Subject: Two-source power switch for our racks

Hello,

We run network and server rooms where much of the equipment has one power cord, so it stops when one feed fails. We need a 1U rack-mount static transfer switch that feeds such equipment from either of two mains sources. We expect to take 2,000 a year.

Both feeds are 230 V, 50 Hz, from different boards, each behind a 16 A breaker, with up to 6 kA of fault current. The load is 16 A. Our cords need two IEC 60320 C20 inlets, one C19 outlet and eight C13 outlets. The equipment rides through a 20 ms gap, and no failure of one source or one switching device should cause a longer one. The sources must never be joined, neutrals included, and the pins of an unplugged inlet must be safe. A short in a 10 A load must leave at least half the outlets working.

The unit mounts on 19-inch rails to IEC 60297, with 450 mm between them. It may reach 450 mm behind the rails, cords excluded, and weigh 7 kg. The front rails must carry it with 1 kg of cords. Where people may lean on it we add rear brackets, which take two M4 screws a side, 30 mm apart, centred 325 mm behind the rails and 17 mm above the underside. Other equipment sits directly above and below. Rooms reach 40 °C. Protection is IP20.

At the front, staff choose the preferred source, silence the alarm and see which source is healthy and which one feeds the load. Monitoring needs RS485 and a volt-free alarm contact. We also want to see whether a unit has been opened.

We assume the usual resources of an electrical equipment maker: machining, sheet metal, moulding and finishing, electronics assembly, and suppliers of standard components.

Regards,
Data centre operations

**Design reasoning**

## What 16 A and two sources ask for

The load is 230 × 16 = 3,680 W. The neutrals must stay apart too, so each source needs a switched line and a switched neutral: four anti-parallel thyristor pairs. Two conduct at a time, at 17.5 W each, so 35 W must leave through a heat sink. With supplies, relays and copper I allow 55 W in all.

A thyristor can fail shorted, which would put one feed on the other's inlet pins. Thyristors alone therefore can't make an unplugged inlet safe. Relays in both poles of each inlet give an air gap.

The ears carry 6 kg at about 190 mm and 1 kg of cords at about 400 mm behind the rails: 1.54 kg·m, or 15 N·m.

## Fitting it into 1U and 450 mm

| Choice | Taken | Rejected | Why it loses |
|---|---|---|---|
| Heat sink | across the front, 141 deep | turned lengthwise, 250 deep | 30 in front + 250 + 5 gap + 135 power board + 74 for sockets and wiring = 494 mm |
| Air | side to side | front to rear | sockets, fuse holders and signal header fill about 369 of the rear wall's 435 mm; the rest is scattered gaps, and one vent field is 80 wide |
| Case sheet | 1 mm | 1.5 mm | tray and cover weigh about 3.1 kg at 1 mm; half as much again takes the unit to about 7.6 kg |
| Neutral | switched | common | it joins the sources |

The control board sits front left, the sink front right, the power board behind the sink with the two supplies to its left, and the mains loom along the rear. The body is 438 wide and 43.2 high.

## Keeping the sources apart

Each source runs through inlet, relays, two 30 A gR fuses, current transformers and its own two modules. Each has its own 12 V supply, taken ahead of its relays, which alone powers its relays and gate converters. A dead source therefore doesn't disarm the other.

Copper links join modules to board. They are 9 × 0.8 mm, so 16 / 7.2 = 2.2 A/mm². At the modules, each input link keeps 6 mm from the output link beside it, which may be live from the other source.

Gate leads end in two-pole plugs for source 1 and three-pole plugs for source 2, and the live pin differs with the lead's colour. In any wrong header that a plug fits and reaches, it meets a dead pin.

## Fuses that open in the right order

The main fuses clear within 400 A²s at 6 kA. A module bears 1,060 A²s for so short a time, so the fuse goes first.

The eight C13 outlets form two strips of four, each behind a fast 10 A fuse that clears within 60 A²s. The main fuses melt only from 95 A²s. A short on one strip leaves the other strip and the C19 outlet: five of nine outlets. These two fuses sit in the rear wall and are changed without opening the case.

## Moving 55 W sideways

Two 40 mm fans at the right wall draw air along ten fins under a film duct. At an estimated 12 m³/h the air warms 55 / (0.0033 × 1.1 × 1,006) ≈ 15 K. The fins give 10 × 2 × 26 × 250 = 0.13 m².

There are four vent fields of fifteen 3 mm slots, about 916 mm² each. Two are extra intakes that pass air over supplies and relays. The slots end 1.7 mm below the cover's skirts.

## Hanging 7 kg on two ears

The 15 N·m pulls on the rack screws, 31.75 mm apart, with about 236 N each. The lever to the studs is 232.55 − 206 = 26.55 mm, and half the panel's height gives a section modulus of 21.7 × 3² / 6 = 32.6 mm³: 192 MPa. S355 at 3 mm takes that; at 2 mm it would see 430 MPa. Welded studs leave no screw heads on the front.

The tray's 1 mm corner flanges are too weak for the stud pull, so a 2 mm angle backs each one.

## Pieces and how they are made

| Piece | Material | Process | What it asks of the shape |
|---|---|---|---|
| Front panel | S355, 3 mm | laser cut, studs welded, powder coated | flat; holes with room for the coat |
| Tray | DC01, 1 mm | punched, folded, powder coated | reliefs at the corners |
| Corner angle | DC01, 2 mm | laser cut, one bend | spot welded before coating |
| Cover | DC01, 1 mm | laser cut, folded, powder coated | shallow countersinks |
| Fan bracket | DX51D, 1 mm | laser cut, folded | feet folded before legs |
| Heat sink | 6063-T6 | extruded, sawn, milled, tapped | one section, holes from below |
| Air duct | PC V0, 0.5 mm | laser cut, folded hot | a plain hat section |
| Insulating sheet | PC V0, 0.5 mm | die cut | flat, self-adhesive |
| Input link (8,000 a year) | copper ETP | stamped, tinned | one blank, one hump |
| Output link (4,000 a year) | copper ETP | laser cut, bent, tinned | a tee |
| Four circuit boards | FR4 | etched, drilled, soldered | 70 µm copper on the power board |
| Tamper label | polyester film | die cut | over the front centre cover screw |

Modules, fuses, supplies, fans, sockets, buttons, lamps, current transformers and fasteners are bought. The SOT-227 modules have isolated bases, so all four share one earthed sink.

## Order of assembly

1. Weld the angles into the tray, press in nuts, standoffs and earth studs, and coat it.
2. Fit buttons and lamp board to the panel, bolt it on, and wire the buttons.
3. Fit fuse holders, sockets and earth leads, then the fans on their bracket.
4. Build modules, thermistor and duct onto the sink, and screw it down from below.
5. Lay the film; fit boards and supplies.
6. Fit the output links, then slide the input links through their current transformers. Fit the gate leads, the main fuses and the fuse carriers.
7. Connect the remaining harnesses, load the firmware and test transfers.
8. Close the cover, test insulation and earth, and apply the label.

## Check against the request

| Target | Verdict |
|---|---|
| 1U, IEC 60297 rails, 450 mm opening | widths met: panel 482.6, body 438; height not shown: the panel is cut 43.4 high, so about 43.4 + 2 × 0.1 = 43.6 with paint, against the standard's 43.65, and the drawing must keep the scatter of cut and coat within that 0.05 or start lower; at 44 it would be 0.35 over even when bare |
| 450 mm behind the rails | met: 396 over the fuse carriers |
| 7 kg | met by estimate: 6.0 kg; to be weighed |
| Ears carry unit and 1 kg | panel 192 of 355 MPa; spot welds and side walls to be tested |
| Rear brackets | met: two M4 nuts a side, 30 apart, at 325 and 17 |
| 16 A, 230 V | inlets and C19 outlet are rated 16 A, 250 V; the relays' rating isn't shown and must be checked; heating to be tested |
| Inlets and outlets | met: two C20, one C19, eight C13 |
| 6 kA | every fuse breaks at least 10 kA; to be tested |
| Gap of 20 ms | ordinary transfers estimated at up to 11 ms, and 15 ms plus the controller's delay when a source's 12 V supply fails, both to be tested; **missed** after a shorted thyristor: 33 ms |
| Sources never joined | **missed** for a short time if a standby thyristor shorts (below); otherwise to be tested |
| Safe inlet pins | relay gap provided; to be tested |
| Half the outlets survive a short | five of nine by fuse ratings; to be tested |
| 40 °C | to be tested; junctions estimated below 100 °C even at 50 °C |
| Equipment above and below | no vents in top or floor, but clearance is **missed** by estimate on the ears alone: the panel may bend 236 × 26.55³ / (3 × 210,000 × 48.8) = 0.14 mm at each screw, and the rear sink 2 × 0.14 / 31.75 × 385 ≈ 3.4 mm, with about 0.5 free below; stiffen the ears or fit rear brackets in every rack |
| IP20 | vents 3 mm wide; to be tested as a whole |
| Front controls, lamps, RS485, alarm contact | provided; firmware still to be written |
| Sign of opening | met: label over a cover screw |

Weak spots, of which the first two must go and the rest stay open:

- The 33 ms is the time the failed source's relays need to part. Closing sooner could join the feeds.
- A standby thyristor that shorts joins the sources until its relays open or, if they are out of phase, until the main fuses or the feeder's breaker clear it. Before release, each pole of each source must get a second thyristor module in series, so that one short neither joins the feeds nor makes a transfer wait for relays; as that short then draws no current, the controller must find it by voltage and raise the alarm, and transfers with it must be tested. For 55 + 35 = 90 W, the sink, fans and layout have to be worked out anew.
- One controller and one 5 V rail serve both paths. A reset doesn't drop the load, but a short on that rail does; each path needs its own rail and control.
- Without rear brackets, a hand's 100 N on the rear would yield the panel's ears. I must ask the buyer whether every rack can have them.
- The unit breathes sideways, so the rack needs free space beside it behind the rails; the buyer has yet to confirm it.
- The cords have no retainers; clips must be added at the rear wall unless the buyer secures the cords in the rack.

The model that follows still has one module per pole. The verdicts on depth, weight, ears and 40 °C are for that model and must be checked again with eight modules and 90 W.

design.py (build123d, millimetres) builds the pieces and their assembly, and ends with product, the parts list, where each made piece names the folder of its shop programs. Its other words: bodies: what moves as one, the first standing still; joins: how the copies of a body hold; joints: a tree, each at 0 in the pose drawn; after: joints that move first; holds_by: the pair that keeps a setting, or hand, or load; flexible: thin and springy; cables: drawn only; order: each copy with the way it comes from, and how far; show: about six seconds of the product at work; stands: false if it is held, hung or bolted down; mounted: what a wall, door or bench holds; comes_out: pulls right out; along: threaded on before the wire is fixed; yearly: how many are made in a year; spec: the ratings, loads, sizes and flows of such a product; drives: what moves each axis; tools: tool points with their payload; harnesses: wires and cables with their ends, holds and runs, cut to length. Part 1 of 3:

FILE: design.py
"""Rack-mount static transfer switch: 1U, two sources, two poles, 230 V, 16 A.

x runs to the right, y from the back of the front panel to the rear, z up from the underside.
"""
import math

from build123d import *


# Front panel
PANEL_W, PANEL_H, PANEL_T, PANEL_R = 482.6, 43.4, 3, 2  # IEC 60297, 1U: the height leaves room for the coat
PANEL_Z = PANEL_H / 2
RACK_SLOT = (10.5, 7)
RACK_PITCH = (468, 31.75)  # the slots take M6 at 465.1 x 31.75, IEC 60297
BUTTON_X = 75.5
LAMP_SOURCE_X, LAMP_PATH_X, LAMP_OUTPUT_X, LAMP_ROW = -31.5, -1.5, 18.5, 8
LAMPS = [(x, z) for x in (LAMP_SOURCE_X, LAMP_PATH_X) for z in (LAMP_ROW, -LAMP_ROW)] + [(LAMP_OUTPUT_X, 0)]
BUTTON_HOLE, LAMP_HOLE = 12.4, 5.5  # with room for the coat
CORNER_STUD_X, CORNER_STUD_PITCH, WALL_STUD_X = 206, 26, 110  # welded to the back
CORNER_STUDS = [(side * CORNER_STUD_X, PANEL_Z + k * CORNER_STUD_PITCH / 2) for side in (-1, 1) for k in (-1, 1)]
WALL_STUDS = [(side * WALL_STUD_X, PANEL_Z) for side in (-1, 1)]
PANEL_STUDS = CORNER_STUDS + WALL_STUDS

# Push buttons and lamps
BEZEL_D, BEZEL_TOP_D, BEZEL_H, BEZEL_RIM, BEZEL_R = 15, 11.5, 2.5, 0.8, 0.8
CAP_D, CAP_R, CAP_OUT = 9.5, 0.8, 4
CAP_L, CAP_PLAY = 8, 0.2
BUTTON_LATCH, BUTTON_STROKE = 3, 3.5
BUTTON_THREAD, BUTTON_THREAD_L, BUTTON_BLOCK_D, BUTTON_DEPTH = 12, 10, 11, 18
BUTTON_TAG, BUTTON_TAG_PITCH = (0.5, 2.8, 5), 5
BUTTON_NUT = (BUTTON_THREAD, 14, 2.5)  # thread, across flats, height
LED_D, LED_H = 5, 8.6
LED_FLANGE, LED_LEG, LED_PITCH, LED_DRILL = (5.8, 1), (0.5, 0.5, 4), 2.54, 0.9

# Fasteners
M3_CLEAR, M4_CLEAR, BOARD_HOLE = 3.4, 4.5, 3.2
FLAT_HEAD_D, FLAT_HEAD_RIM, FLAT_HEAD_H = 5.5, 0.2, 1  # countersunk M3 with an undercut head, for thin sheet
COUNTERSINK_D, COUNTERSINK_HOLE = 5.9, 4.6
PAN_HEAD = {3: (5.6, 2.4), 4: (8, 3.1), 4.2: (8, 3.5)}  # ISO 7045 and 7049: diameter, height
NUT_M3, NUT_M4 = (3, 5.5, 2.4), (4, 7, 3.2)  # ISO 4032
FLANGE_NUT, NUT_FLANGE = (4, 7, 4.6), (4, 10, 0.8)
NUT_TEETH, NUT_GROOVE = 20, (3, 0.5, 0.2)  # the teeth under the flange lock the nut
WASHER_M3 = (3.2, 7, 0.5)  # ISO 7089: bore, outside, thickness
STUD_WASHER = (6.4, 12, 1.6)  # ISO 7089 M6: passes over a weld stud's flange and lifts the nut off the run-out
SPRING_WASHER = (4.6, 7.6, 0.9)  # DIN 127 B, pressed flat
CONICAL_WASHER = (4.3, 9, 1)  # DIN 6796, 1.3 high when free, pressed flat
TOOTHED_WASHER, WASHER_TEETH = (4.3, 8, 1), 8  # DIN 6797 A, over its teeth
SPACER = (3.2, 6, 2.5)
CLINCH = {3: (4.2, 6.3, 1.5), 4: (5.4, 7.9, 2)}  # shank, body, height
CLINCH_SHANK_L = 0.9
STANDOFF = (3, 4.2, 10)  # thread, barrel, length
CLINCH_STUD = (4, 12)  # thread, length from the sheet's far face
WELD_STUD_L, WELD_FLANGE_H, WELD_FLANGE_OVER, WELD_STUD_HOLE = 10, 1, 1.5, 6.5  # ISO 13918 PT
WELD_RUN_OUT = 2  # a weld stud has no full thread this near the sheet
LUG_T = 0.8  # tongue of a crimped ring lug

# Cover and tray
BODY_W, BODY_H, DEPTH = 438, 43.2, 385
SHEET, BEND_R = 1, 1
SKIRT_H, SKIRT_GAP = 14, 0.35  # room for both coats and the bends' scatter
COVER_SEAM = 0.5  # between panel and cover: room for both coats
TRAY_W, TRAY_H = BODY_W - 2 * (SHEET + SKIRT_GAP), BODY_H - SHEET
SIDE_H = TRAY_H - BEND_R  # clears the cover's bends
RETURN_W, CORNER_GAP, CORNER_RELIEF = 12, 0.3, 3
FRONT_WALL_W, CORNER_FLANGE_W = 396, 19  # the side walls turn in beside the front wall and carry the weight to the ears
ANGLE_LEG, ANGLE_H, ANGLE_T, ANGLE_R = CORNER_FLANGE_W - SHEET, 38, 2, 1.5  # an angle backs each corner flange
ANGLE_SIDE_LEG = 14  # leaves room for the anvil at the front nut of the side wall
ANGLE_X = TRAY_W / 2 - SHEET
ANGLE_HOLE_IN = ANGLE_X - CORNER_STUD_X
TOP_SCREW_PITCH, TOP_SCREW_IN = 160, 6.5
TOP_SCREWS = [(k * TOP_SCREW_PITCH, y) for y in (TOP_SCREW_IN, DEPTH - TOP_SCREW_IN) for k in (-1, 0, 1)]
SIDE_SCREW_PITCH, SIDE_SCREW_Z = 170, 35
SIDE_SCREWS = [(side, DEPTH / 2 + k * SIDE_SCREW_PITCH) for side in (-1, 1) for k in (-1, 0, 1)]
SUPPORT_Y, SUPPORT_PITCH, SUPPORT_Z = 325, 30, 17  # two M4 in each side wall take the rack's rear brackets
SUPPORT_NUTS = [(side, SUPPORT_Y + k * SUPPORT_PITCH / 2) for side in (-1, 1) for k in (-1, 1)]
SEAL = (20, 10, 0.1)
BUTTON_PASS, LAMP_WINDOW = 20, (88, 30)  # openings in the tray's front wall
VENT, VENT_PITCH, VENTS, VENT_Z = (21, 3), 5.5, 15, 17
RELAY_VENT_Y = 260  # an intake in the right wall, whose air crosses relays and fuses on its way to the duct

# Heat sink, from its front edge
SINK_X, SINK_Y = 45, 30
SINK_L, SINK_W, SINK_H, SINK_BASE = 250, 141, 34, 8
FINS, FIN_PITCH, FIN_ROOT, FIN_TIP, FIN_ROOT_R, FIN_TIP_R, FIN_MID = 10, 9, 2.6, 1.6, 1, 0.6, 54
SEAT_W, SEAT_H = 30, 7.6  # milled flat under the modules
SEAT_MID = SINK_W - SEAT_W / 2
SINK_ROW, SINK_SCREW_PITCH, DUCT_SCREW_X = 49.5, 115, 90  # tapped rows on both sides of the fins
SINK_SCREWS = [(k * SINK_SCREW_PITCH, FIN_MID + side * SINK_ROW) for side in (-1, 1) for k in (-1, 0, 1)]
DUCT_SCREWS = [(k * DUCT_SCREW_X, FIN_MID + side * SINK_ROW) for side in (-1, 1) for k in (-1, 1)]
SENSOR_AT = (-118, SEAT_MID)
SENSOR_RING, SENSOR_NECK, SENSOR_BARREL, SENSOR_R = (3.2, 7, 0.5), 3, (10, 4, 3.5), 1

# Thyristor modules: from the left N of source 1, N of source 2, L of source 2, L of source 1
MODULE_BASE, MODULE_R, MODULE_FIX, MODULE_HOLE = (38, 25.4, 2.1), 5, 30.1, 4.3  # SOT-227
MODULE_CASE_L, MODULE_CASE_H, MODULE_CASE_R, MODULE_H, MODULE_NOTCH = 31.7, 9.3, 2, 12, 8.4
MODULE_GRID, MODULE_PAD, MODULE_TAP_L = (15, 12.7), 7.8, 7.5  # gates in front, main terminals behind
MODULE_PITCH = 60
MODULES = [(k - 1.5) * MODULE_PITCH for k in range(4)]
MODULE_SCREWS = [(x + side * MODULE_FIX / 2, SEAT_MID) for x in MODULES for side in (-1, 1)]
MODULE_Y, MODULE_Z = SINK_Y + SEAT_MID, SHEET + SEAT_H
GATE_Y, MAIN_Y = MODULE_Y - MODULE_GRID[1] / 2, MODULE_Y + MODULE_GRID[1] / 2
MODULE_COLUMNS = [x + side * MODULE_GRID[0] / 2 for x in MODULES for side in (-1, 1)]

# Copper links
LINK_W, LINK_T, LINK_R, LINK_L = 9, 0.8, 1.5, 40  # the length lies between the screws
LINK_HEAD, LINK_TAIL, LINK_SLOT = 4.5, 6, 6.5  # past the module's screw, which leaves 6 between the sources; past the board's
HUMP_AT, HUMP_W, HUMP_H = 7.5, 8, 7  # gives with the step between module and board, and with heat
INPUT_LINK_SCREWS, OUTPUT_LINK_SCREWS = [0], [side * (MODULE_PITCH - MODULE_GRID[0]) / 2 for side in (-1, 1)]
LINK_Z = MODULE_Z + MODULE_H
INPUT_LANES = [MODULE_COLUMNS[k] for k in (0, 3, 4, 7)]
OUTPUT_LANES = [-MODULE_PITCH, MODULE_PITCH]  # neutral, line

# Fans, their bracket and the duct
FAN_S, FAN_T, FAN_R, FAN_FIX, FAN_HOLE, FAN_FLANGE = 40, 20, 3.4, 32, 3.5, 3.5
FAN_RING, FAN_BORE, FAN_TIP, FAN_HUB, FAN_BLADES, FAN_ARMS, FAN_ARM = 39.6, 37.4, 36.2, 22, 7, 3, (3.8, 2.5)
FAN_END_GAP, FAN_HUB_R, FAN_BLADE_T, FAN_BLADE_TWIST = 0.5, 0.8, 1, 40
FAN_PITCH = 41
FAN_Y, FAN_Z = SINK_Y + FIN_MID, BODY_H / 2
FANS = [FAN_Y - FAN_PITCH / 2, FAN_Y + FAN_PITCH / 2]
BRACKET_W, BRACKET_H, BRACKET_DEPTH, BRACKET_FOOT, AIRWAY_H = 86, 39, 14, 14, 36
BRACKET_FIX, BRACKET_FIX_Z = 101, (11, 23)
BRACKET_SCREWS = [(FAN_Y + side * BRACKET_FIX / 2, z) for side in (-1, 1) for z in BRACKET_FIX_Z]
FAN_X = TRAY_W / 2 - SHEET - BRACKET_DEPTH
FILM, FILM_R = 0.5, 1
DUCT_L, DUCT_W, DUCT_H, DUCT_FOOT = 262, 87, 27, 10.5
DUCT_TOP = SHEET + SINK_BASE + DUCT_H

# Boards: middle, size, fixing holes from the middle
BOARD_T, BOARD_R, BOARD_Z = 1.6, 2, STANDOFF[2]
BOARD_TOP = BOARD_Z + BOARD_T
POWER_AT, POWER_BOARD = (SINK_X, 243.5), (300, 135)
POWER_ROWS = {-62.5: (0, MODULE_PITCH, 115), -1: (36,), 17.5: (123,), 62.5: (41, 123)}  # to either side of the middle
POWER_HOLES = sorted({(side * x, y) for y, row in POWER_ROWS.items() for x in row for side in (-1, 1)})
CONTROL_AT, CONTROL_BOARD = (-155, 100), (110, 130)
CONTROL_HOLES = [(x, y) for y in (-60, 60) for x in (-50, 50)] + [(0, 0)]
SIGNAL_AT, SIGNAL_BOARD = (-196, DEPTH - 35), (32, 66)
SIGNAL_HOLES = [(x, y) for y in (-28, 15) for x in (-11.5, 11.5)]
LAMP_BOARD, LAMP_FIX, LAMP_FIX_HOLE = (84, 26), 72, 3.7  # it shifts on its studs until the lamps are centred
LAMP_X, LAMP_Y = (LAMP_SOURCE_X + LAMP_OUTPUT_X) / 2, WELD_FLANGE_H + SPACER[2]
LAMP_STUDS = [LAMP_X - LAMP_FIX / 2, LAMP_X + LAMP_FIX / 2]
LAMP_HOLES, LAMP_SEATS = [(LAMP_X - x, 0) for x in LAMP_STUDS], [(LAMP_X - x, z) for x, z in LAMPS]
INSULATOR_AT, INSULATOR, INSULATOR_R, INSULATOR_HOLE = (5, POWER_AT[1]), (388, 143), 3, 5

# Auxiliary supplies, mains end toward the power board
SUPPLY_X, SUPPLY_Y, SUPPLY_PITCH = -150, 221, 50  # middle of the pair
SUPPLIES = [(SUPPLY_X, SUPPLY_Y + side * SUPPLY_PITCH / 2) for side in (-1, 1)]
SUPPLY_L, SUPPLY_W, SUPPLY_PX, SUPPLY_PY = 70, 40, 63, 33
SUPPLY_SLOT = (1.5, 28)  # under the transformer, between mains and output
TRANSFORMER_AT, TRANSFORMER_CORE, TRANSFORMER_WINDING, WINDING_R = (7, 1.5), (20, 12, 20), (14, 22, 16), 3
CHOKE_AT, CHOKE = (-19, -8), (9, 10, 14)
SUPPLY_CANS, CAN_R = {(12.5, 20): [(-11, 8)], (8, 15): [(22, 7), (22, -7)]}, 0.6  # mains side, output side
VH_BASE, VH_LATCH, VH_PIN, VH_PITCH = (6, 12, 3.2), (1, 12, 8.5), (1.1, 1.1, 9.5), 3.96  # JST VH without its middle pin
XH_SHROUD, XH_WALL, XH_WELL, XH_PIN, XH_PITCH = (5.8, 7.4, 7), 0.8, 5, 0.6, 2.5  # JST XH 2 for the 12 V
SUPPLY_HOLES = [(i * SUPPLY_PX / 2, j * SUPPLY_PY / 2) for j in (-1, 1) for i in (-1, 1)]

# Heavy parts on the power board
PIN_L = 3.5  # solder pins below a part
TERMINAL, TERMINAL_PIN, TERMINAL_GRID, TERMINAL_DRILL = (10, 10, LINK_Z - BOARD_TOP), 1.2, 7.5, 1.9
TERMINALS = [(x, MAIN_Y + LINK_L) for x in INPUT_LANES + OUTPUT_LANES]
FUSE_L, FUSE_D, FUSE_CAP_D, FUSE_CAP_L, FUSE_CAP_R = 38, 10, 10.3, 10, 0.6  # IEC 60269 size 10 x 38
FUSE_Y, FUSE_H = 236, 10
CLIP_T, CLIP_L, CLIP_W, CLIP_PITCH, CLIP_STOPS = 0.6, 8, 9, 28, 39.5
CLIP_WRAP, CLIP_NIP, CLIP_FLARE, CLIP_STOP = 40, 0.1, (1.5, 2.5), (5, 9)  # degrees each way, preload a side
CLIP_PIN, CLIP_PIN_PITCH, CLIP_DRILL = 1.6, 6.5, 2
CLIPS = [(x, side) for x in INPUT_LANES for side in (-1, 1)]
TAB, TAB_HOLE = (6.3, 0.8, 9), 1.7  # IEC 61210
TAB_FOOT, TAB_PIN, TAB_PIN_PITCH, TAB_DRILL = (8, 3), 1, 5, 1.5
TAB_Y, TAB_PITCH = 296.5, 8
TABS = INPUT_LANES + [x + k * TAB_PITCH for x in OUTPUT_LANES for k in (-1, 0, 1)]
CT_Y, CT_D, CT_T, CT_WINDOW = 185, 22, 11, 12  # one round each input link
CT_PIN, CT_DRILL, CT_PINS = 0.8, 1.1, [(-5, -3.8), (5, -3.8), (0, 3.8)]  # the winding's ends, then an anchor

# Rear wall: flange, body and depth behind the wall's face
REAR_Z, FLANGE_T, FLANGE_R, SOCKET_R, CUTOUT_PLAY = TRAY_H / 2, 2.5, 2, 1, 0.4
BARB = (1, 5, 10)  # height, length, width
SNAP_GRIP, FLANGE_CHAMFER = 1.5, 0.6  # the barbs catch behind the wall and both its coats, 1.3 at their thickest
INLETS, INLET = (189, 143), ((36, 28), (32, 24), 20)  # sources 1 and 2
C20_WELL, C20_R, C20_DEPTH = (29, 21), 4, 20  # IEC 60320 C20
C20_BLADE, C20_BLADE_L = (5, 2), (15, 15, 18)  # the earth makes first
C20_POLES = [(-6.5, -4), (6.5, -4), (0, 4)]  # line, neutral, earth: from outside, earth up, an inlet has line on the left
OUTLET_X, OUTLET = 89, ((39, 31), (36, 28), 22)
C19_NOSE, C19_GROOVE, C19_SLOT = (28, 20), (33, 25), (5.6, 2.6)  # IEC 60320 C19
C19_POLES = [(-x, y) for x, y in C20_POLES]  # an outlet mirrors an inlet: line is on the right
STRIPS, STRIP = (-126, -4), ((102, 35), (99, 32), 20)
C13_WAYS, C13_PITCH, C13_DEPTH = 4, 24.5, 17
C13_NOSE, C13_BEVEL, C13_NOSE_R, C13_SLOT = (15.5, 23), 4.5, 2, (4.6, 2.5)  # IEC 60320 C13, on its side
C13_GROOVE, C13_GROOVE_R = (22.4, 30.4), 3  # takes the shroud of a C14 plug
C13_POLES = [(2, 7), (2, -7), (-2, 0)]  # line, neutral, earth: with earth to the left, line is on top
STRIP_RAIL = (82, 2, 2)  # joins like contacts
STRIP_TABS = [((k - 1.5) * C13_PITCH, y) for k, (_, y) in enumerate(C13_POLES)]
HOLDERS, HOLDER_HEAD, HOLDER_BARREL = (-65, 58), (15, 7), (11, 29)  # a fuse holder for each strip: diameter and length
HOLDER_THREAD, HOLDER_BUSH_L, HOLDER_FLATS, HOLDER_TAB_PITCH = 12, 9, 11.2, 8
HOLDER_NUT = (HOLDER_THREAD, 14, 2.5)
CARRIER_CAP, CARRIER_SLEEVE, CARRIER_SLOT, CARRIER_WELL = (13, 4), (9, 9), (1.2, 1.5), 7
CARRIER_TURN, CARRIER_OUT = 45, 36  # its bayonet, and its way until the fuse is clear
STRIP_FUSE = (31.8, 6, 6.35, 6.2)  # size 6.3 x 32: length, body, cap and cap's length
HEADER, HEADER_WALL, HEADER_WELL, HEADER_OUT, HEADER_WINDOW = (24.3, 9.2, 7.3), 0.8, 7, 0.5, (26, 9)
HEADER_POLES, HEADER_PITCH, HEADER_PIN, HEADER_PIN_IN, HEADER_DRILL = 6, 3.81, 0.8, 8, 1.4
HEADER_PIN_Y = DEPTH + HEADER_OUT - HEADER_PIN_IN - SIGNAL_AT[1]
BOND_X = 117  # screw for the rack's bonding strap
EARTH_Y, INLET_EARTH_OFF, STRIP_EARTH_AT, COVER_EARTH_AT = 356.5, 18.5, (-78, 344.5), (-165, 345)
EARTH_STUDS = [*[(x + INLET_EARTH_OFF, EARTH_Y) for x in INLETS], (BOND_X, EARTH_Y), STRIP_EARTH_AT, COVER_EARTH_AT]  # clinched into the floor
EARTH_LUGS = (1, 1, 1, 2, 1)  # each inlet, outlet, strips, cover
EARTH_LUG_Z = SHEET + TOOTHED_WASHER[2]  # the toothed washer bites the bare floor
COVER_TAB_AT, WELD_TAB_FOOT = (-125, 325), 10  # welded under the bare cover

# Cable tie mounts
TIE_BASE, TIE_BRIDGE, TIE_SLOT = (12.5, 12.5, 1.5), (5, 8, 4.5), (4, 1.8)
FRONT_LOOM_Y = 21  # the fans' leads run across in front of the heat sink
FRONT_TIES = [(x, FRONT_LOOM_Y) for x in (-60, 50, 150)]
WALL_TIE = (SHEET - TRAY_W / 2, 180, 33)
TRUNK_Y = TAB_Y + 28  # the mains loom runs across behind the boards
REAR_TIES = [(x, TRUNK_Y) for x in (157, 112, 62, 15, -32)]

# Headers on the boards: kind, middle of the pins on the board, axis along which they count up
GATE_HEADER_OFF, GATE_HEADER_Y = (10, 19.5), -61.5  # from the output lane: a plug for each gate, so that none stands between the sources
FEED_HEADER_X, RIBBON_HEADER_X, DC_HEADER_Y, LEAD_HEADER_X = -143, 15, 59, 38  # rows of headers
GATE_HEADERS = sorted((x + side * off, GATE_HEADER_Y) for x in OUTPUT_LANES for side in (-1, 1) for off in GATE_HEADER_OFF)
GATES = [("N1A", "N1B"), ("N2B", "N2A"), ("L2B", "L2A"), ("L1A", "L1B")]  # each module's left and right thyristor: pole, source, half-wave
GATE_KEYS = {"yellow": ("JST XH 2", 1), "white": ("JST XH 2", 2),  # by the lead's colour, its housing and live pin: source 1
             "orange": ("JST XH 3", 1), "violet": ("JST XH 3", 2), "grey": ("JST XH 3", 3)}  # source 2
GATE_PLUGS = [(colour, *GATE_KEYS[colour]) for colour in ("yellow", "white", "orange", "violet", "grey", "orange", "yellow", "white")]
HEADERS = {
    "Power board": {**{f"J{k}": (GATE_PLUGS[k - 1][1], at, "y") for k, at in enumerate(GATE_HEADERS, 1)},  # gates
                    "J9": ("JST VH 3", (FEED_HEADER_X, 30.5), "y"), "J10": ("JST VH 3", (FEED_HEADER_X, 49), "y"),  # mains to the supplies
                    "J11": ("IDC 26", (-128, -47.5), "x")},  # ribbon
    "Control board": {"J1": ("IDC 26", (RIBBON_HEADER_X, 0), "y"), "J2": ("IDC 10", (RIBBON_HEADER_X, -34), "y"),  # power and lamp boards
                      "J3": ("IDC 10", (SIGNAL_AT[0] - CONTROL_AT[0], 48), "x"),  # in line with the signal board
                      "J4": ("JST XH 4", (-20, DC_HEADER_Y), "x"), "J5": ("JST XH 3", (-5, DC_HEADER_Y), "x"),  # 12 V, unlike so as not to be swapped
                      "J6": ("JST XH 2", (LEAD_HEADER_X, -59), "y"), "J7": ("JST XH 2", (LEAD_HEADER_X, -50), "y"),  # fans
                      "J8": ("JST PH 2", (RIBBON_HEADER_X, DC_HEADER_Y), "x")},  # thermistor
    "Signal board": {"J1": ("IDC 10", (0, -18), "x")},
    "Lamp board": {"J1": ("IDC 10", (8, 0), "x"), "J2": ("JST XH 2", (27, 0), "y"), "J3": ("JST XH 2", (-15, 0), "y")},  # ribbon, buttons
}

VENT_FIELDS = [(1, FAN_Y), (-1, FAN_Y), (-1, SUPPLY_Y), (1, RELAY_VENT_Y)]  # side, middle
ON, UNDER = (Align.CENTER, Align.CENTER, Align.MIN), (Align.CENTER, Align.CENTER, Align.MAX)


def around(middle, points):
    return [(middle[0] + x, middle[1] + y) for x, y in points]


MAINS_POSTS = around(POWER_AT, POWER_HOLES) + [p for at in SUPPLIES for p in around(at, SUPPLY_HOLES)]
POSTS = MAINS_POSTS + around(CONTROL_AT, CONTROL_HOLES) + around(SIGNAL_AT, SIGNAL_HOLES)


def to_front(x, y, z):
    """A place whose z points to the front and whose y points up."""
    return Plane((x, y, z), (1, 0, 0), (0, -1, 0)).location


def to_rear(x, y, z):
    """A place whose z points to the rear and whose y points up."""
    return Plane((x, y, z), (-1, 0, 0), (0, 1, 0)).location


def to_side(side, x, y, z):
    """A place whose z points left (-1) or right (1) and whose y points up."""
    return Plane((x, y, z), (0, side, 0), (side, 0, 0)).location


def to_floor(x, y, z):
    """A place whose z points down."""
    return Location((x, y, z), (180, 0, 0))


def folded(plane, middle_line, thickness=SHEET, radius=BEND_R):
    """The section of a sheet that is bent square at each corner of its middle line."""
    points = [Vector(p) for p in middle_line]
    normals = [Vector(a.Y - b.Y, b.X - a.X).normalized() * thickness / 2 for a, b in zip(points, points[1:])]
    shifts = [normals[0], *(m + n for m, n in zip(normals, normals[1:])), normals[-1]]
    left, right = ([p + shift * side for p, shift in zip(points, shifts)] for side in (1, -1))
    with BuildSketch(plane) as section:
        Polygon(*right, *reversed(left), align=None)
        for m, n, *corner in zip(normals, normals[1:], left[1:], right[1:]):
            inside, outside = corner if m.cross(n).Z > 0 else reversed(corner)
            fillet(section.vertices().sort_by_distance(inside)[0], radius)
            fillet(section.vertices().sort_by_distance(outside)[0], radius + thickness)
    return section.sketch


def hat(width, height, foot, thickness):
    """The middle line of a hat section, from its outside sizes."""
    half = [(width / 2 + foot, thickness / 2), ((width - thickness) / 2, thickness / 2), ((width - thickness) / 2, height - thickness / 2)]
    return half + [(-u, v) for u, v in reversed(half)]


def board_outline(size, holes, diameter=BOARD_HOLE):
    with BuildSketch() as outline:
        RectangleRounded(*size, BOARD_R)
        with Locations(*holes):
            Circle(diameter / 2, mode=Mode.SUBTRACT)
    return outline.sketch


# Made pieces

def make_front_panel():
    """Its back lies on z = 0."""
    with BuildPart() as panel:
        with BuildSketch():
            RectangleRounded(PANEL_W, PANEL_H, PANEL_R)
            with GridLocations(*RACK_PITCH, 2, 2):
                SlotOverall(*RACK_SLOT, mode=Mode.SUBTRACT)
            with GridLocations(2 * BUTTON_X, 0, 2, 1):
                Circle(BUTTON_HOLE / 2, mode=Mode.SUBTRACT)
            with Locations(*LAMPS):
                Circle(LAMP_HOLE / 2, mode=Mode.SUBTRACT)
        extrude(amount=PANEL_T)
    return panel.part


def make_tray():
    mid, wall, top = SHEET / 2, (TRAY_W - SHEET) / 2, TRAY_H - SHEET / 2
    along = [(RETURN_W, top), (mid, top), (mid, mid), (DEPTH - mid, mid), (DEPTH - mid, top), (DEPTH - RETURN_W, top)]
    with BuildPart() as tray:
        extrude(folded(Plane.YZ, along), TRAY_W / 2 - SHEET - CORNER_GAP, both=True)
        with Locations((0, DEPTH / 2)), GridLocations(TRAY_W, 0, 2, 1):
            Box(2 * CORNER_RELIEF, DEPTH, 2 * CORNER_RELIEF, mode=Mode.SUBTRACT)  # room for the side walls' bends
        with GridLocations(TRAY_W, 0, 2, 1):  # room for the corner flanges
            Box(TRAY_W - FRONT_WALL_W, 2 * CORNER_RELIEF, TRAY_H, align=ON, mode=Mode.SUBTRACT)
            with Locations((0, 0, TRAY_H)):
                Box(TRAY_W - FRONT_WALL_W, 2 * RETURN_W, SHEET, align=UNDER, mode=Mode.SUBTRACT)
        for side in (-1, 1):
            across = [(side * (TRAY_W / 2 - CORNER_RELIEF), mid), (side * wall, mid), (side * wall, SIDE_H)]
            extrude(folded(Plane.XZ.offset(-DEPTH), across), DEPTH - CORNER_RELIEF, dir=(0, -1, 0))
            corner = [(side * wall, CORNER_RELIEF), (side * wall, mid), (side * (TRAY_W / 2 - CORNER_FLANGE_W), mid)]
            extrude(folded(Plane.XY.offset(SIDE_H), corner), SIDE_H - CORNER_RELIEF, dir=(0, 0, -1))
        with Locations((0, DEPTH)), GridLocations(TRAY_W, 0, 2, 1):
            Box(2 * CORNER_RELIEF, 2 * CORNER_RELIEF, 2 * CORNER_RELIEF, mode=Mode.SUBTRACT)

        # Floor: standoffs, earth studs and the heat sink's screws
        with BuildSketch():
            with Locations(*POSTS):
                Circle(STANDOFF[1] / 2)
            with Locations(*EARTH_STUDS):
                Circle(CLINCH_STUD[0] / 2)
        extrude(amount=SHEET, mode=Mode.SUBTRACT)
        with Locations(*[to_floor(x, y, 0) for x, y in around((SINK_X, SINK_Y), SINK_SCREWS)]):
            CounterSinkHole(COUNTERSINK_HOLE / 2, COUNTERSINK_D / 2, SHEET, 90)

        # Front wall and corner flanges: the panel's studs, buttons and lamp board pass through
        with BuildSketch(Plane(to_front(0, 0, PANEL_Z))):
            with Locations(*[(x, z - PANEL_Z) for x, z in PANEL_STUDS]):
                Circle(WELD_STUD_HOLE / 2)
            with GridLocations(2 * BUTTON_X, 0, 2, 1):
                Circle(BUTTON_PASS / 2)
            with Locations((LAMP_X, 0)):
                Rectangle(*LAMP_WINDOW)
        extrude(amount=-SHEET, mode=Mode.SUBTRACT)

        # Rear wall: sockets, fuse holders, bonding nut and signal header
        with BuildSketch(Plane(to_front(0, DEPTH, REAR_Z))):
            for places, (_, (w, h), _) in ((INLETS, INLET), ([OUTLET_X], OUTLET), (STRIPS, STRIP)):
                with Locations(*[(x, 0) for x in places]):
                    Rectangle(w + CUTOUT_PLAY, h + CUTOUT_PLAY)
            with Locations(*[(x, 0) for x in HOLDERS]):
                add(holder_bush(CUTOUT_PLAY))
            with Locations((BOND_X, 0)):
                Circle(CLINCH[4][0] / 2)
            with Locations((SIGNAL_AT[0], BOARD_TOP + HEADER[2] / 2 - REAR_Z)):
                Rectangle(*HEADER_WINDOW)
        extrude(amount=SHEET, mode=Mode.SUBTRACT)

        # Side walls: vents, nuts for the cover and the rear brackets, and screws for the fan bracket
        with BuildSketch(*[Plane(to_side(side, side * TRAY_W / 2, y, VENT_Z)) for side, y in VENT_FIELDS]):
            with GridLocations(VENT_PITCH, 0, VENTS, 1):
                SlotOverall(*VENT, rotation=90)
        with BuildSketch(*[Plane(to_side(side, side * TRAY_W / 2, y, SIDE_SCREW_Z)) for side, y in SIDE_SCREWS]):
            Circle(CLINCH[3][0] / 2)
        with BuildSketch(*[Plane(to_side(side, side * TRAY_W / 2, y, SUPPORT_Z)) for side, y in SUPPORT_NUTS]):
            Circle(CLINCH[4][0] / 2)
        extrude(amount=-SHEET, mode=Mode.SUBTRACT)
        with Locations(*[to_side(1, TRAY_W / 2, y, z) for y, z in BRACKET_SCREWS]):
            CounterSinkHole(COUNTERSINK_HOLE / 2, COUNTERSINK_D / 2, SHEET, 90)

        # Return flanges: nuts for the cover
        with BuildSketch(Plane.XY.offset(TRAY_H)):
            with Locations(*TOP_SCREWS):
                Circle(CLINCH[3][0] / 2)
        extrude(amount=-SHEET, mode=Mode.SUBTRACT)
    return tray.part


def make_corner_angle():
    """The heel is the y axis; the leg for the panel's studs lies on z = 0."""
    mid = ANGLE_T / 2
    with BuildPart() as angle:
        extrude(folded(Plane.XZ, [(ANGLE_LEG, mid), (mid, mid), (mid, ANGLE_SIDE_LEG)], ANGLE_T, ANGLE_R), ANGLE_H / 2, both=True)
        with Locations((ANGLE_HOLE_IN, 0)), GridLocations(0, CORNER_STUD_PITCH, 1, 2):
            Hole(WELD_STUD_HOLE / 2)
    return angle.part


def make_cover():
    wall, top, hem = (BODY_W - SHEET) / 2, BODY_H - SHEET / 2, BODY_H - SKIRT_H
    with BuildPart() as cover:
        section = folded(Plane.XZ.offset(-COVER_SEAM), [(-wall, hem), (-wall, top), (wall, top), (wall, hem)])
        extrude(section, DEPTH - COVER_SEAM, dir=(0, 1, 0))
        with Locations(*cover_screws()):
            CounterSinkHole(COUNTERSINK_HOLE / 2, COUNTERSINK_D / 2, SHEET, 90)
    return cover.part


def cover_screws():
    return [Pos(x, y, BODY_H) for x, y in TOP_SCREWS] + [to_side(side, side * BODY_W / 2, y, SIDE_SCREW_Z) for side, y in SIDE_SCREWS]


def fan_cutouts():
    """For each fan its screw holes and its full bore, flattened toward the bracket's edges."""
    with BuildSketch() as cutouts:
        with GridLocations(FAN_PITCH, 0, 2, 1):
            Circle(FAN_BORE / 2)
        Rectangle(BRACKET_W, AIRWAY_H, mode=Mode.INTERSECT)
        with GridLocations(FAN_PITCH, 0, 2, 1), GridLocations(FAN_FIX, FAN_FIX, 2, 2):
            Circle(M4_CLEAR / 2)
    return cutouts.sketch


def make_fan_bracket():
    """A hat that stands on the side wall, z = 0, and leads the fans' air to the vents."""
    with BuildPart() as bracket:
        extrude(folded(Plane.XZ, hat(BRACKET_W, BRACKET_DEPTH, BRACKET_FOOT, SHEET)), BRACKET_H / 2, both=True)
        with BuildSketch():
            add(fan_cutouts())
            with Locations(*[(y - FAN_Y, z - FAN_Z) for y, z in BRACKET_SCREWS]):
                Circle(CLINCH[3][0] / 2)
        extrude(amount=BRACKET_DEPTH, mode=Mode.SUBTRACT)
    return bracket.part


def sink_section():
    with BuildSketch(Plane.YZ) as section:
        Rectangle(SINK_W, SINK_BASE, align=Align.MIN)
        with Locations((FIN_MID, 0)), GridLocations(FIN_PITCH, 0, FINS, 1):
            Polygon((-FIN_ROOT / 2, SINK_BASE), (FIN_ROOT / 2, SINK_BASE), (FIN_TIP / 2, SINK_H), (-FIN_TIP / 2, SINK_H), align=None)
        fillet(section.vertices().group_by(Axis.Y)[1].sort_by(Axis.X)[1:-1], FIN_ROOT_R)
        fillet(section.vertices().group_by(Axis.Y)[-1], FIN_TIP_R)
    return section.sketch


def make_heat_sink():
    """Extruded along x; its front edge is y = 0."""
    with BuildPart() as sink:
        extrude(sink_section(), SINK_L / 2, both=True)
        with Locations((0, SEAT_MID, SEAT_H)):
            Box(SINK_L, SEAT_W, SINK_BASE, align=ON, mode=Mode.SUBTRACT)
        with Locations(*MODULE_SCREWS):
            Hole(NUT_M4[0] / 2)  # M4
        with Locations(*SINK_SCREWS, *DUCT_SCREWS, SENSOR_AT):
            Hole(NUT_M3[0] / 2)  # M3
    return sink.part


def make_air_duct():
    """Roofs the fins and carries on to the fans; its feet lie on z = 0."""
    with BuildPart() as duct:
        section = folded(Plane.YZ.offset(-SINK_L / 2), hat(DUCT_W, DUCT_H, DUCT_FOOT, FILM), FILM, FILM_R)
        extrude(section, DUCT_L, dir=(1, 0, 0))
        with Locations(*around((0, -FIN_MID), DUCT_SCREWS)):
            Hole(M3_CLEAR / 2)
    return duct.part


def make_insulating_sheet():
    with BuildPart() as sheet:
        with BuildSketch():
            RectangleRounded(*INSULATOR, INSULATOR_R)
            with Locations(*around((-INSULATOR_AT[0], -INSULATOR_AT[1]), MAINS_POSTS)):
                Circle(INSULATOR_HOLE / 2, mode=Mode.SUBTRACT)
        extrude(amount=FILM)
    return sheet.part


def make_tamper_label():
    with BuildPart() as seal:
        Box(*SEAL, align=ON)
    return seal.part


def link_outline(screws, length=LINK_L):
    """A head over the modules' screws, which lie along x, and a stem back to a slot over the board's screw."""
    with BuildSketch() as outline:
        Rectangle(max(screws) - min(screws) + 2 * LINK_HEAD, 2 * LINK_HEAD)
        Rectangle(LINK_W, length + LINK_TAIL, align=(Align.CENTER, Align.MIN))
        fillet(outline.vertices(), LINK_R)
        with Locations(*[(x, 0) for x in screws]):
            Circle(M4_CLEAR / 2, mode=Mode.SUBTRACT)
        with Locations((0, length)):
            SlotOverall(LINK_SLOT, M4_CLEAR, rotation=90, mode=Mode.SUBTRACT)
    return outline.sketch


def humped_link(screws):
    low, high, front, rear = LINK_T / 2, HUMP_H - LINK_T / 2, HUMP_AT + LINK_T / 2, HUMP_AT + HUMP_W - LINK_T / 2
    hump = [(LINK_HEAD, low), (front, low), (front, high), (rear, high), (rear, low), (LINK_L / 2, low)]
    with BuildPart() as link:
        extrude(link_outline(screws), LINK_T)
        with Locations((0, HUMP_AT + HUMP_W / 2)):
            Box(LINK_W, HUMP_W + 2 * BEND_R, LINK_T, align=ON, mode=Mode.SUBTRACT)
        extrude(folded(Plane.YZ, hump, LINK_T), LINK_W / 2, both=True)
    return link.part


def make_input_link():
    """From a module's terminal, at the origin, back to the power board."""
    return humped_link(INPUT_LINK_SCREWS)


def make_output_link():
    """A tee that joins one pole of both sources and leads it back to the power board."""
    return humped_link(OUTPUT_LINK_SCREWS)


def make_power_board():
    """Backfeed relays, fuses, varistors, snubbers, floating gate stages, and the voltage and current transformers."""
    with BuildPart() as board:
        extrude(board_outline(POWER_BOARD, POWER_HOLES), BOARD_T)
        with Locations((0, -POWER_AT[1])):
            with Locations(*TERMINALS), GridLocations(TERMINAL_GRID, TERMINAL_GRID, 2, 2):
                Hole(TERMINAL_DRILL / 2)
            with Locations(*[(x, FUSE_Y + side * CLIP_PITCH / 2) for x, side in CLIPS]), GridLocations(0, CLIP_PIN_PITCH, 1, 2):
                Hole(CLIP_DRILL / 2)
            with Locations(*[(x, TAB_Y) for x in TABS]), GridLocations(0, TAB_PIN_PITCH, 1, 2):
                Hole(TAB_DRILL / 2)
            with Locations(*[(x, CT_Y) for x in INPUT_LANES]), Locations(*CT_PINS):
                Hole(CT_DRILL / 2)
    return board.part


def make_control_board():
    """Microcontroller with its latch, firing interlock, guards against shorted thyristors, relay drivers, regulators, electronic fuses, buzzer."""
    with BuildPart() as board:
        extrude(board_outline(CONTROL_BOARD, CONTROL_HOLES), BOARD_T)
    return board.part


def make_signal_board():
    """RS485 driver and alarm relay."""
    with BuildPart() as board:
        extrude(board_outline(SIGNAL_BOARD, SIGNAL_HOLES), BOARD_T)
        with Locations((0, HEADER_PIN_Y)), GridLocations(HEADER_PITCH, 0, HEADER_POLES, 1):
            Hole(HEADER_DRILL / 2)
    return board.part


def make_lamp_board():
    """The lamps stand on its underside; its connectors face the rear."""
    with BuildPart() as board:
        extrude(board_outline(LAMP_BOARD, LAMP_HOLES, LAMP_FIX_HOLE), BOARD_T)
        with Locations(*LAMP_SEATS), GridLocations(LED_PITCH, 0, 2, 1):
            Hole(LED_DRILL / 2)
    return board.part


# Bought: front

def make_button_body():
    """The bezel seats on z = 0."""
    with BuildPart() as body:
        with BuildSketch(Plane.XZ):
            Polygon((0, -BUTTON_DEPTH), (BUTTON_BLOCK_D / 2, -BUTTON_DEPTH), (BUTTON_BLOCK_D / 2, -BUTTON_THREAD_L),
                    (BUTTON_THREAD / 2, -BUTTON_THREAD_L), (BUTTON_THREAD / 2, 0), (BEZEL_D / 2, 0), (BEZEL_D / 2, BEZEL_RIM),
                    (BEZEL_TOP_D / 2, BEZEL_H), (0, BEZEL_H), align=None)
        revolve(axis=Axis.Z)
        fillet(body.edges().filter_by(GeomType.CIRCLE).sort_by(Axis.Z)[-2:], BEZEL_R)
        with Locations((0, 0, BEZEL_H)):
            Hole((CAP_D + CAP_PLAY) / 2, CAP_L - CAP_OUT + BUTTON_STROKE)
        with Locations((0, 0, -BUTTON_DEPTH)), GridLocations(BUTTON_TAG_PITCH, 0, 2, 1):
            Box(*BUTTON_TAG, align=UNDER)
    return body.part


def make_button_cap():
    """Its face is z = 0."""
    with BuildPart() as cap:
        Cylinder(CAP_D / 2, CAP_L, align=UNDER)
        fillet(cap.edges().sort_by(Axis.Z)[-1], CAP_R)
    return cap.part


def make_led():
    with BuildPart() as led:
        Cylinder(LED_FLANGE[0] / 2, LED_FLANGE[1], align=ON)
        Cylinder(LED_D / 2, LED_H - LED_D / 2, align=ON)
        with Locations((0, 0, LED_H - LED_D / 2)):
            Sphere(LED_D / 2)
        with GridLocations(LED_PITCH, 0, 2, 1):
            Box(*LED_LEG, align=UNDER)
    return led.part


# Bought: rear wall

def tab():
    """A quick-connect tab that points down from z = 0."""
    with BuildPart() as blade:
        Box(*TAB, align=UNDER)
        chamfer(blade.edges().filter_by(Axis.Y).group_by(Axis.Z)[0], TAB[1])
        with Locations(to_front(0, 0, -TAB[2] / 2)):
            Hole(TAB_HOLE / 2)
    return blade.part


def snap_in_housing(flange, body, depth, ways=1):
    """The flange seats on z = 0; barbs at both ends, and above and below each way, catch behind the wall."""
    high, long, wide = BARB
    with BuildPart() as housing:
        with BuildSketch():
            RectangleRounded(*flange, FLANGE_R)
        extrude(amount=FLANGE_T)
        chamfer(housing.edges().group_by(Axis.Z)[-1], FLANGE_CHAMFER)
        with BuildSketch():
            RectangleRounded(*body, SOCKET_R)
        extrude(amount=-depth)
        across = [Plane.YZ.offset((k - (ways - 1) / 2) * C13_PITCH) for k in range(ways)]
        for planes, size in zip(([Plane.XZ], across), body):
            with BuildSketch(*planes):
                Polygon((size / 2, -SNAP_GRIP), (size / 2, -SNAP_GRIP - long), (size / 2 + high, -SNAP_GRIP), align=None)
                mirror(about=Plane.YZ)
            extrude(amount=wide / 2, both=True)
    return housing.part


def make_inlet():
    with BuildPart() as inlet:
        add(snap_in_housing(*INLET))
        with BuildSketch(Plane.XY.offset(FLANGE_T)):
            RectangleRounded(*C20_WELL, C20_R)
        extrude(amount=-C20_DEPTH, mode=Mode.SUBTRACT)
        for (x, y), length in zip(C20_POLES, C20_BLADE_L):
            with Locations((x, y, FLANGE_T - C20_DEPTH)):
                Box(*C20_BLADE, length, align=ON)
            with Locations((x, y, -INLET[2])):
                add(tab())
    return inlet.part


def make_outlet():
    with BuildPart() as outlet:
        add(snap_in_housing(*OUTLET))
        with BuildSketch(Plane.XY.offset(FLANGE_T)):
            RectangleRounded(*C19_GROOVE, C20_R)
            RectangleRounded(*C19_NOSE, C20_R, mode=Mode.SUBTRACT)
            with Locations(*C19_POLES):
                Rectangle(*C19_SLOT)
        extrude(amount=-C20_DEPTH, mode=Mode.SUBTRACT)
        with Locations(*[(x, y, -OUTLET[2]) for x, y in C19_POLES]):
            add(tab())
    return outlet.part


def make_outlet_strip():
    with BuildSketch() as nose:
        Rectangle(*C13_NOSE)
        chamfer(nose.vertices().group_by(Axis.X)[0], C13_BEVEL)
        fillet(nose.vertices(), C13_NOSE_R)
        with Locations(*C13_POLES):
            Rectangle(*C13_SLOT, mode=Mode.SUBTRACT)
    with BuildPart() as strip:
        add(snap_in_housing(*STRIP, C13_WAYS))
        with BuildSketch(Plane.XY.offset(FLANGE_T)):
            with GridLocations(C13_PITCH, 0, C13_WAYS, 1):
                RectangleRounded(*C13_GROOVE, C13_GROOVE_R)
                add(nose.sketch, mode=Mode.SUBTRACT)
        extrude(amount=-C13_DEPTH, mode=Mode.SUBTRACT)
        for x, y in STRIP_TABS:
            with Locations((0, y, -STRIP[2])):
                Box(*STRIP_RAIL, align=UNDER)
            with Locations((x, y, -STRIP[2] - STRIP_RAIL[2])):
                add(tab())
    return strip.part


def holder_bush(play=0):
    """A thread with two flats that keep the fuse holder from turning."""
    with BuildSketch() as bush:
        Circle((HOLDER_THREAD + play) / 2)
        Rectangle(HOLDER_FLATS + play, 2 * HOLDER_THREAD, mode=Mode.INTERSECT)
    return bush.sketch

def make_fuse_holder():
    """Its head seats on the outside of the wall, z = 0. The lower tab is the sprung end contact, the upper the side contact."""
    with BuildPart() as holder:
        Cylinder(HOLDER_HEAD[0] / 2, HOLDER_HEAD[1], align=ON)
        chamfer(holder.edges().sort_by(Axis.Z)[-1], FLANGE_CHAMFER)
        extrude(holder_bush(), -HOLDER_BUSH_L)
        Cylinder(HOLDER_BARREL[0] / 2, HOLDER_BARREL[1], align=UNDER)
        with Locations((0, 0, HOLDER_HEAD[1])):
            CounterBoreHole((STRIP_FUSE[2] + CAP_PLAY) / 2, (CARRIER_SLEEVE[0] + CAP_PLAY) / 2, CARRIER_SLEEVE[1] + CAP_PLAY,
                            CARRIER_SLEEVE[1] - CARRIER_WELL + STRIP_FUSE[0])
        with Locations((0, 0, -HOLDER_BARREL[1])), GridLocations(0, HOLDER_TAB_PITCH, 1, 2):
            add(tab())
    return holder.part


def make_fuse_carrier():
    """Its cap seats on z = 0, and its sleeve grips the fuse; the bayonet's lugs are left off."""
    with BuildPart() as carrier:
        Cylinder(CARRIER_CAP[0] / 2, CARRIER_CAP[1], align=ON)
        fillet(carrier.edges().sort_by(Axis.Z)[-1], CAP_R)
        Cylinder(CARRIER_SLEEVE[0] / 2, CARRIER_SLEEVE[1], align=UNDER)
        with Locations(to_floor(0, 0, -CARRIER_SLEEVE[1])):
            Hole(STRIP_FUSE[2] / 2, CARRIER_WELL)
        with Locations((0, 0, CARRIER_CAP[1])):
            Box(CARRIER_CAP[0], *CARRIER_SLOT, align=UNDER, mode=Mode.SUBTRACT)
    return carrier.part


def make_signal_header():
    """Stands on z = 0 with its mouth at y = 0."""
    wide, deep, high = HEADER
    with BuildPart() as header:
        Box(*HEADER, align=(Align.CENTER, Align.MAX, Align.MIN))
        with BuildSketch(Plane(to_front(0, 0, high / 2))):
            Rectangle(wide - 2 * HEADER_WALL, high - 2 * HEADER_WALL)
            with GridLocations(HEADER_PITCH, 0, HEADER_POLES, 1):
                Rectangle(HEADER_PIN, HEADER_PIN, mode=Mode.SUBTRACT)
        extrude(amount=HEADER_WELL, mode=Mode.SUBTRACT)
        with Locations((0, -HEADER_PIN_IN)), GridLocations(HEADER_PITCH, 0, HEADER_POLES, 1):
            Box(HEADER_PIN, HEADER_PIN, PIN_L, align=UNDER)
    return header.part


# Bought: power stage

def make_thyristor_module():
    long, wide, flange = MODULE_BASE
    with BuildPart() as module:
        with BuildSketch():
            RectangleRounded(long, wide, MODULE_R)
            with GridLocations(MODULE_FIX, 0, 2, 1):
                Circle(MODULE_HOLE / 2, mode=Mode.SUBTRACT)
        extrude(amount=flange)
        with BuildSketch():
            RectangleRounded(MODULE_CASE_L, wide, MODULE_CASE_R)
            with GridLocations(long, 0, 2, 1):
                SlotCenterToCenter(long - MODULE_FIX, MODULE_NOTCH, mode=Mode.SUBTRACT)
        extrude(amount=MODULE_CASE_H)
        with GridLocations(*MODULE_GRID, 2, 2):
            Box(MODULE_PAD, MODULE_PAD, MODULE_H, align=ON)
            with Locations((0, 0, MODULE_H)):
                Hole(NUT_M4[0] / 2, MODULE_TAP_L)
    return module.part


def make_thermistor():
    with BuildPart() as sensor:
        add(make_washer(*SENSOR_RING))
        with Locations((-SENSOR_NECK, 0)):
            Box(*SENSOR_BARREL, align=(Align.MAX, Align.CENTER, Align.MIN))
        fillet(sensor.edges().filter_by(Axis.X).group_by(Axis.Z)[-1], SENSOR_R)
    return sensor.part


def make_board_terminal():
    with BuildPart() as terminal:
        Box(*TERMINAL, align=ON)
        with Locations((0, 0, TERMINAL[2])):
            Hole(NUT_M4[0] / 2, MODULE_TAP_L)
        with GridLocations(TERMINAL_GRID, TERMINAL_GRID, 2, 2):
            Box(TERMINAL_PIN, TERMINAL_PIN, PIN_L, align=UNDER)
    return terminal.part


def make_board_tab():
    with BuildPart() as blade:
        Box(TAB[1], *TAB_FOOT, align=ON)
        with Locations(Location((0, 0, TAB_FOOT[1]), (180, 0, 90))):
            add(tab())
        with GridLocations(0, TAB_PIN_PITCH, 1, 2):
            Box(TAB[1], TAB_PIN, PIN_L, align=UNDER)
    return blade.part


def make_fuse(length=FUSE_L, body=FUSE_D, cap=FUSE_CAP_D, cap_length=FUSE_CAP_L):
    with BuildPart() as fuse:
        Cylinder(body / 2, length)
        with Locations(*[(0, 0, side * (length - cap_length) / 2) for side in (-1, 1)]):
            Cylinder(cap / 2, cap_length)
        ends = fuse.edges().filter_by(GeomType.CIRCLE).sort_by(Axis.Z)
        fillet([ends[0], ends[-1]], FUSE_CAP_R)
    return fuse.part


def make_fuse_clip():
    """The fuse lies along y; the end stop is toward +y."""
    grip = FUSE_CAP_D / 2 - CLIP_NIP
    out, up = grip * math.cos(math.radians(CLIP_WRAP)), grip * math.sin(math.radians(CLIP_WRAP))
    inner = [(CLIP_W / 2 - CLIP_T, CLIP_T), (out, FUSE_H - up), (grip, FUSE_H), (out, FUSE_H + up), (out + CLIP_FLARE[0], FUSE_H + up + CLIP_FLARE[1])]
    outer = [(x + CLIP_T, z) for x, z in inner]
    stop_y = (CLIP_STOPS - CLIP_PITCH) / 2
    with BuildPart() as clip:
        with BuildSketch(Plane.XZ):
            with BuildLine():
                Polyline(inner[1], inner[0], outer[0], outer[1])
                ThreePointArc(*outer[1:4])
                Polyline(outer[3], outer[4], inner[4], inner[3])
                ThreePointArc(*inner[1:4])
            make_face()
            mirror(about=Plane.YZ)
        extrude(amount=CLIP_L / 2, both=True)
        Box(CLIP_W, CLIP_L, CLIP_T, align=ON)
        Box(CLIP_STOP[0], stop_y, CLIP_T, align=(Align.CENTER, Align.MIN, Align.MIN))
        with Locations((0, stop_y)):
            Box(CLIP_STOP[0], CLIP_T, CLIP_STOP[1], align=(Align.CENTER, Align.MIN, Align.MIN))
        with GridLocations(0, CLIP_PIN_PITCH, 1, 2):
            Box(CLIP_PIN, CLIP_T, PIN_L, align=UNDER)
    return clip.part


def make_current_transformer():
    with BuildPart() as ring:
        with BuildSketch(Plane(to_front(0, 0, CT_D / 2))):
            Circle(CT_D / 2)
            Rectangle(CT_D, CT_D / 2, align=(Align.CENTER, Align.MAX))
            Circle(CT_WINDOW / 2, mode=Mode.SUBTRACT)
        extrude(amount=CT_T / 2, both=True)
        with Locations(*CT_PINS):
            Cylinder(CT_PIN / 2, PIN_L, align=UNDER)
    return ring.part


def make_supply_board():
    """The mains end is toward -x."""
    with BuildPart() as board:
        with BuildSketch():
            Rectangle(SUPPLY_L, SUPPLY_W)
            with Locations(*SUPPLY_HOLES):
                Circle(BOARD_HOLE / 2, mode=Mode.SUBTRACT)
            with Locations((TRANSFORMER_AT[0], 0)):
                Rectangle(*SUPPLY_SLOT, mode=Mode.SUBTRACT)
        extrude(amount=BOARD_T)
    return board.part


def make_supply_wound_parts():
    with BuildPart() as wound:
        with Locations((*TRANSFORMER_AT, BOARD_T + TRANSFORMER_CORE[2] / 2)):
            Box(*TRANSFORMER_WINDING)
            fillet(wound.edges().filter_by(Axis.X), WINDING_R)
            Box(*TRANSFORMER_CORE)
        with Locations((*CHOKE_AT, BOARD_T)):
            Box(*CHOKE, align=ON)
    return wound.part


def make_supply_capacitors():
    with BuildPart() as cans:
        for (diameter, height), places in SUPPLY_CANS.items():
            with Locations((0, 0, BOARD_T)), Locations(*places):
                Cylinder(diameter / 2, height, align=ON)
        fillet(cans.faces().filter_by(Axis.Z).edges(), CAN_R)
    return cans.part


def make_supply_connectors():
    """Unlike at the two ends, so that the mains plug can't go onto the 12 V header."""
    with BuildPart() as headers:
        with Locations((-SUPPLY_PX / 2, 0, BOARD_T)):
            Box(*VH_BASE, align=ON)
            with Locations(((VH_BASE[0] - VH_LATCH[0]) / 2, 0)):
                Box(*VH_LATCH, align=ON)
            with GridLocations(0, 2 * VH_PITCH, 1, 2):
                Box(*VH_PIN, align=ON)
        with Locations((SUPPLY_PX / 2, 0, BOARD_T)):
            Box(*XH_SHROUD, align=ON)
        with BuildSketch(Plane((SUPPLY_PX / 2, 0, BOARD_T + XH_SHROUD[2]))):
            Rectangle(XH_SHROUD[0] - 2 * XH_WALL, XH_SHROUD[1] - 2 * XH_WALL)
            with GridLocations(0, XH_PITCH, 1, 2):
                Rectangle(XH_PIN, XH_PIN, mode=Mode.SUBTRACT)
        extrude(amount=-XH_WELL, mode=Mode.SUBTRACT)
    return headers.part


def make_fan_frame():
    """The outlet face, with the struts, is z = 0."""
    with BuildPart() as frame:
        with BuildSketch(Plane.XY, Plane.XY.offset(FAN_T - FAN_FLANGE)):
            RectangleRounded(FAN_S, FAN_S, FAN_R)
        extrude(amount=FAN_FLANGE)
        Cylinder(FAN_RING / 2, FAN_T, align=ON)
        Hole(FAN_BORE / 2)
        with BuildSketch():
            Circle(FAN_HUB / 2)
            with PolarLocations(0, FAN_ARMS):
                Rectangle((FAN_BORE + FAN_RING) / 4, FAN_ARM[0], align=(Align.MIN, Align.CENTER))
        extrude(amount=FAN_ARM[1])
        with GridLocations(FAN_FIX, FAN_FIX, 2, 2):
            Hole(FAN_HOLE / 2)
    return frame.part


def make_fan_rotor():
    low = FAN_ARM[1] + FAN_END_GAP
    tall = FAN_T - FAN_END_GAP - low
    with BuildPart() as blade:
        for part in (0, 0.5, 1):
            with BuildSketch(Plane.XY.offset(low + FAN_HUB_R + part * (tall - 3 * FAN_HUB_R))):
                with PolarLocations((FAN_HUB + FAN_TIP) / 4 - FAN_BLADE_T / 2, 1, part * FAN_BLADE_TWIST):
                    Rectangle((FAN_TIP - FAN_HUB) / 2 + FAN_BLADE_T, FAN_BLADE_T)
        loft()
    with BuildPart() as rotor:
        with Locations((0, 0, low)):
            Cylinder(FAN_HUB / 2, tall, align=ON)
        fillet(rotor.edges().sort_by(Axis.Z)[-1], FAN_HUB_R)
        with PolarLocations(0, FAN_BLADES):
            add(blade.part)
    return rotor.part


def make_tie_mount():
    """The tie passes along x, the cable along y."""
    with BuildPart() as mount:
        Box(*TIE_BASE, align=ON)
        Box(*TIE_BRIDGE, align=ON)
        with Locations((0, 0, TIE_BASE[2])):
            Box(TIE_BASE[0], *TIE_SLOT, align=ON, mode=Mode.SUBTRACT)
    return mount.part
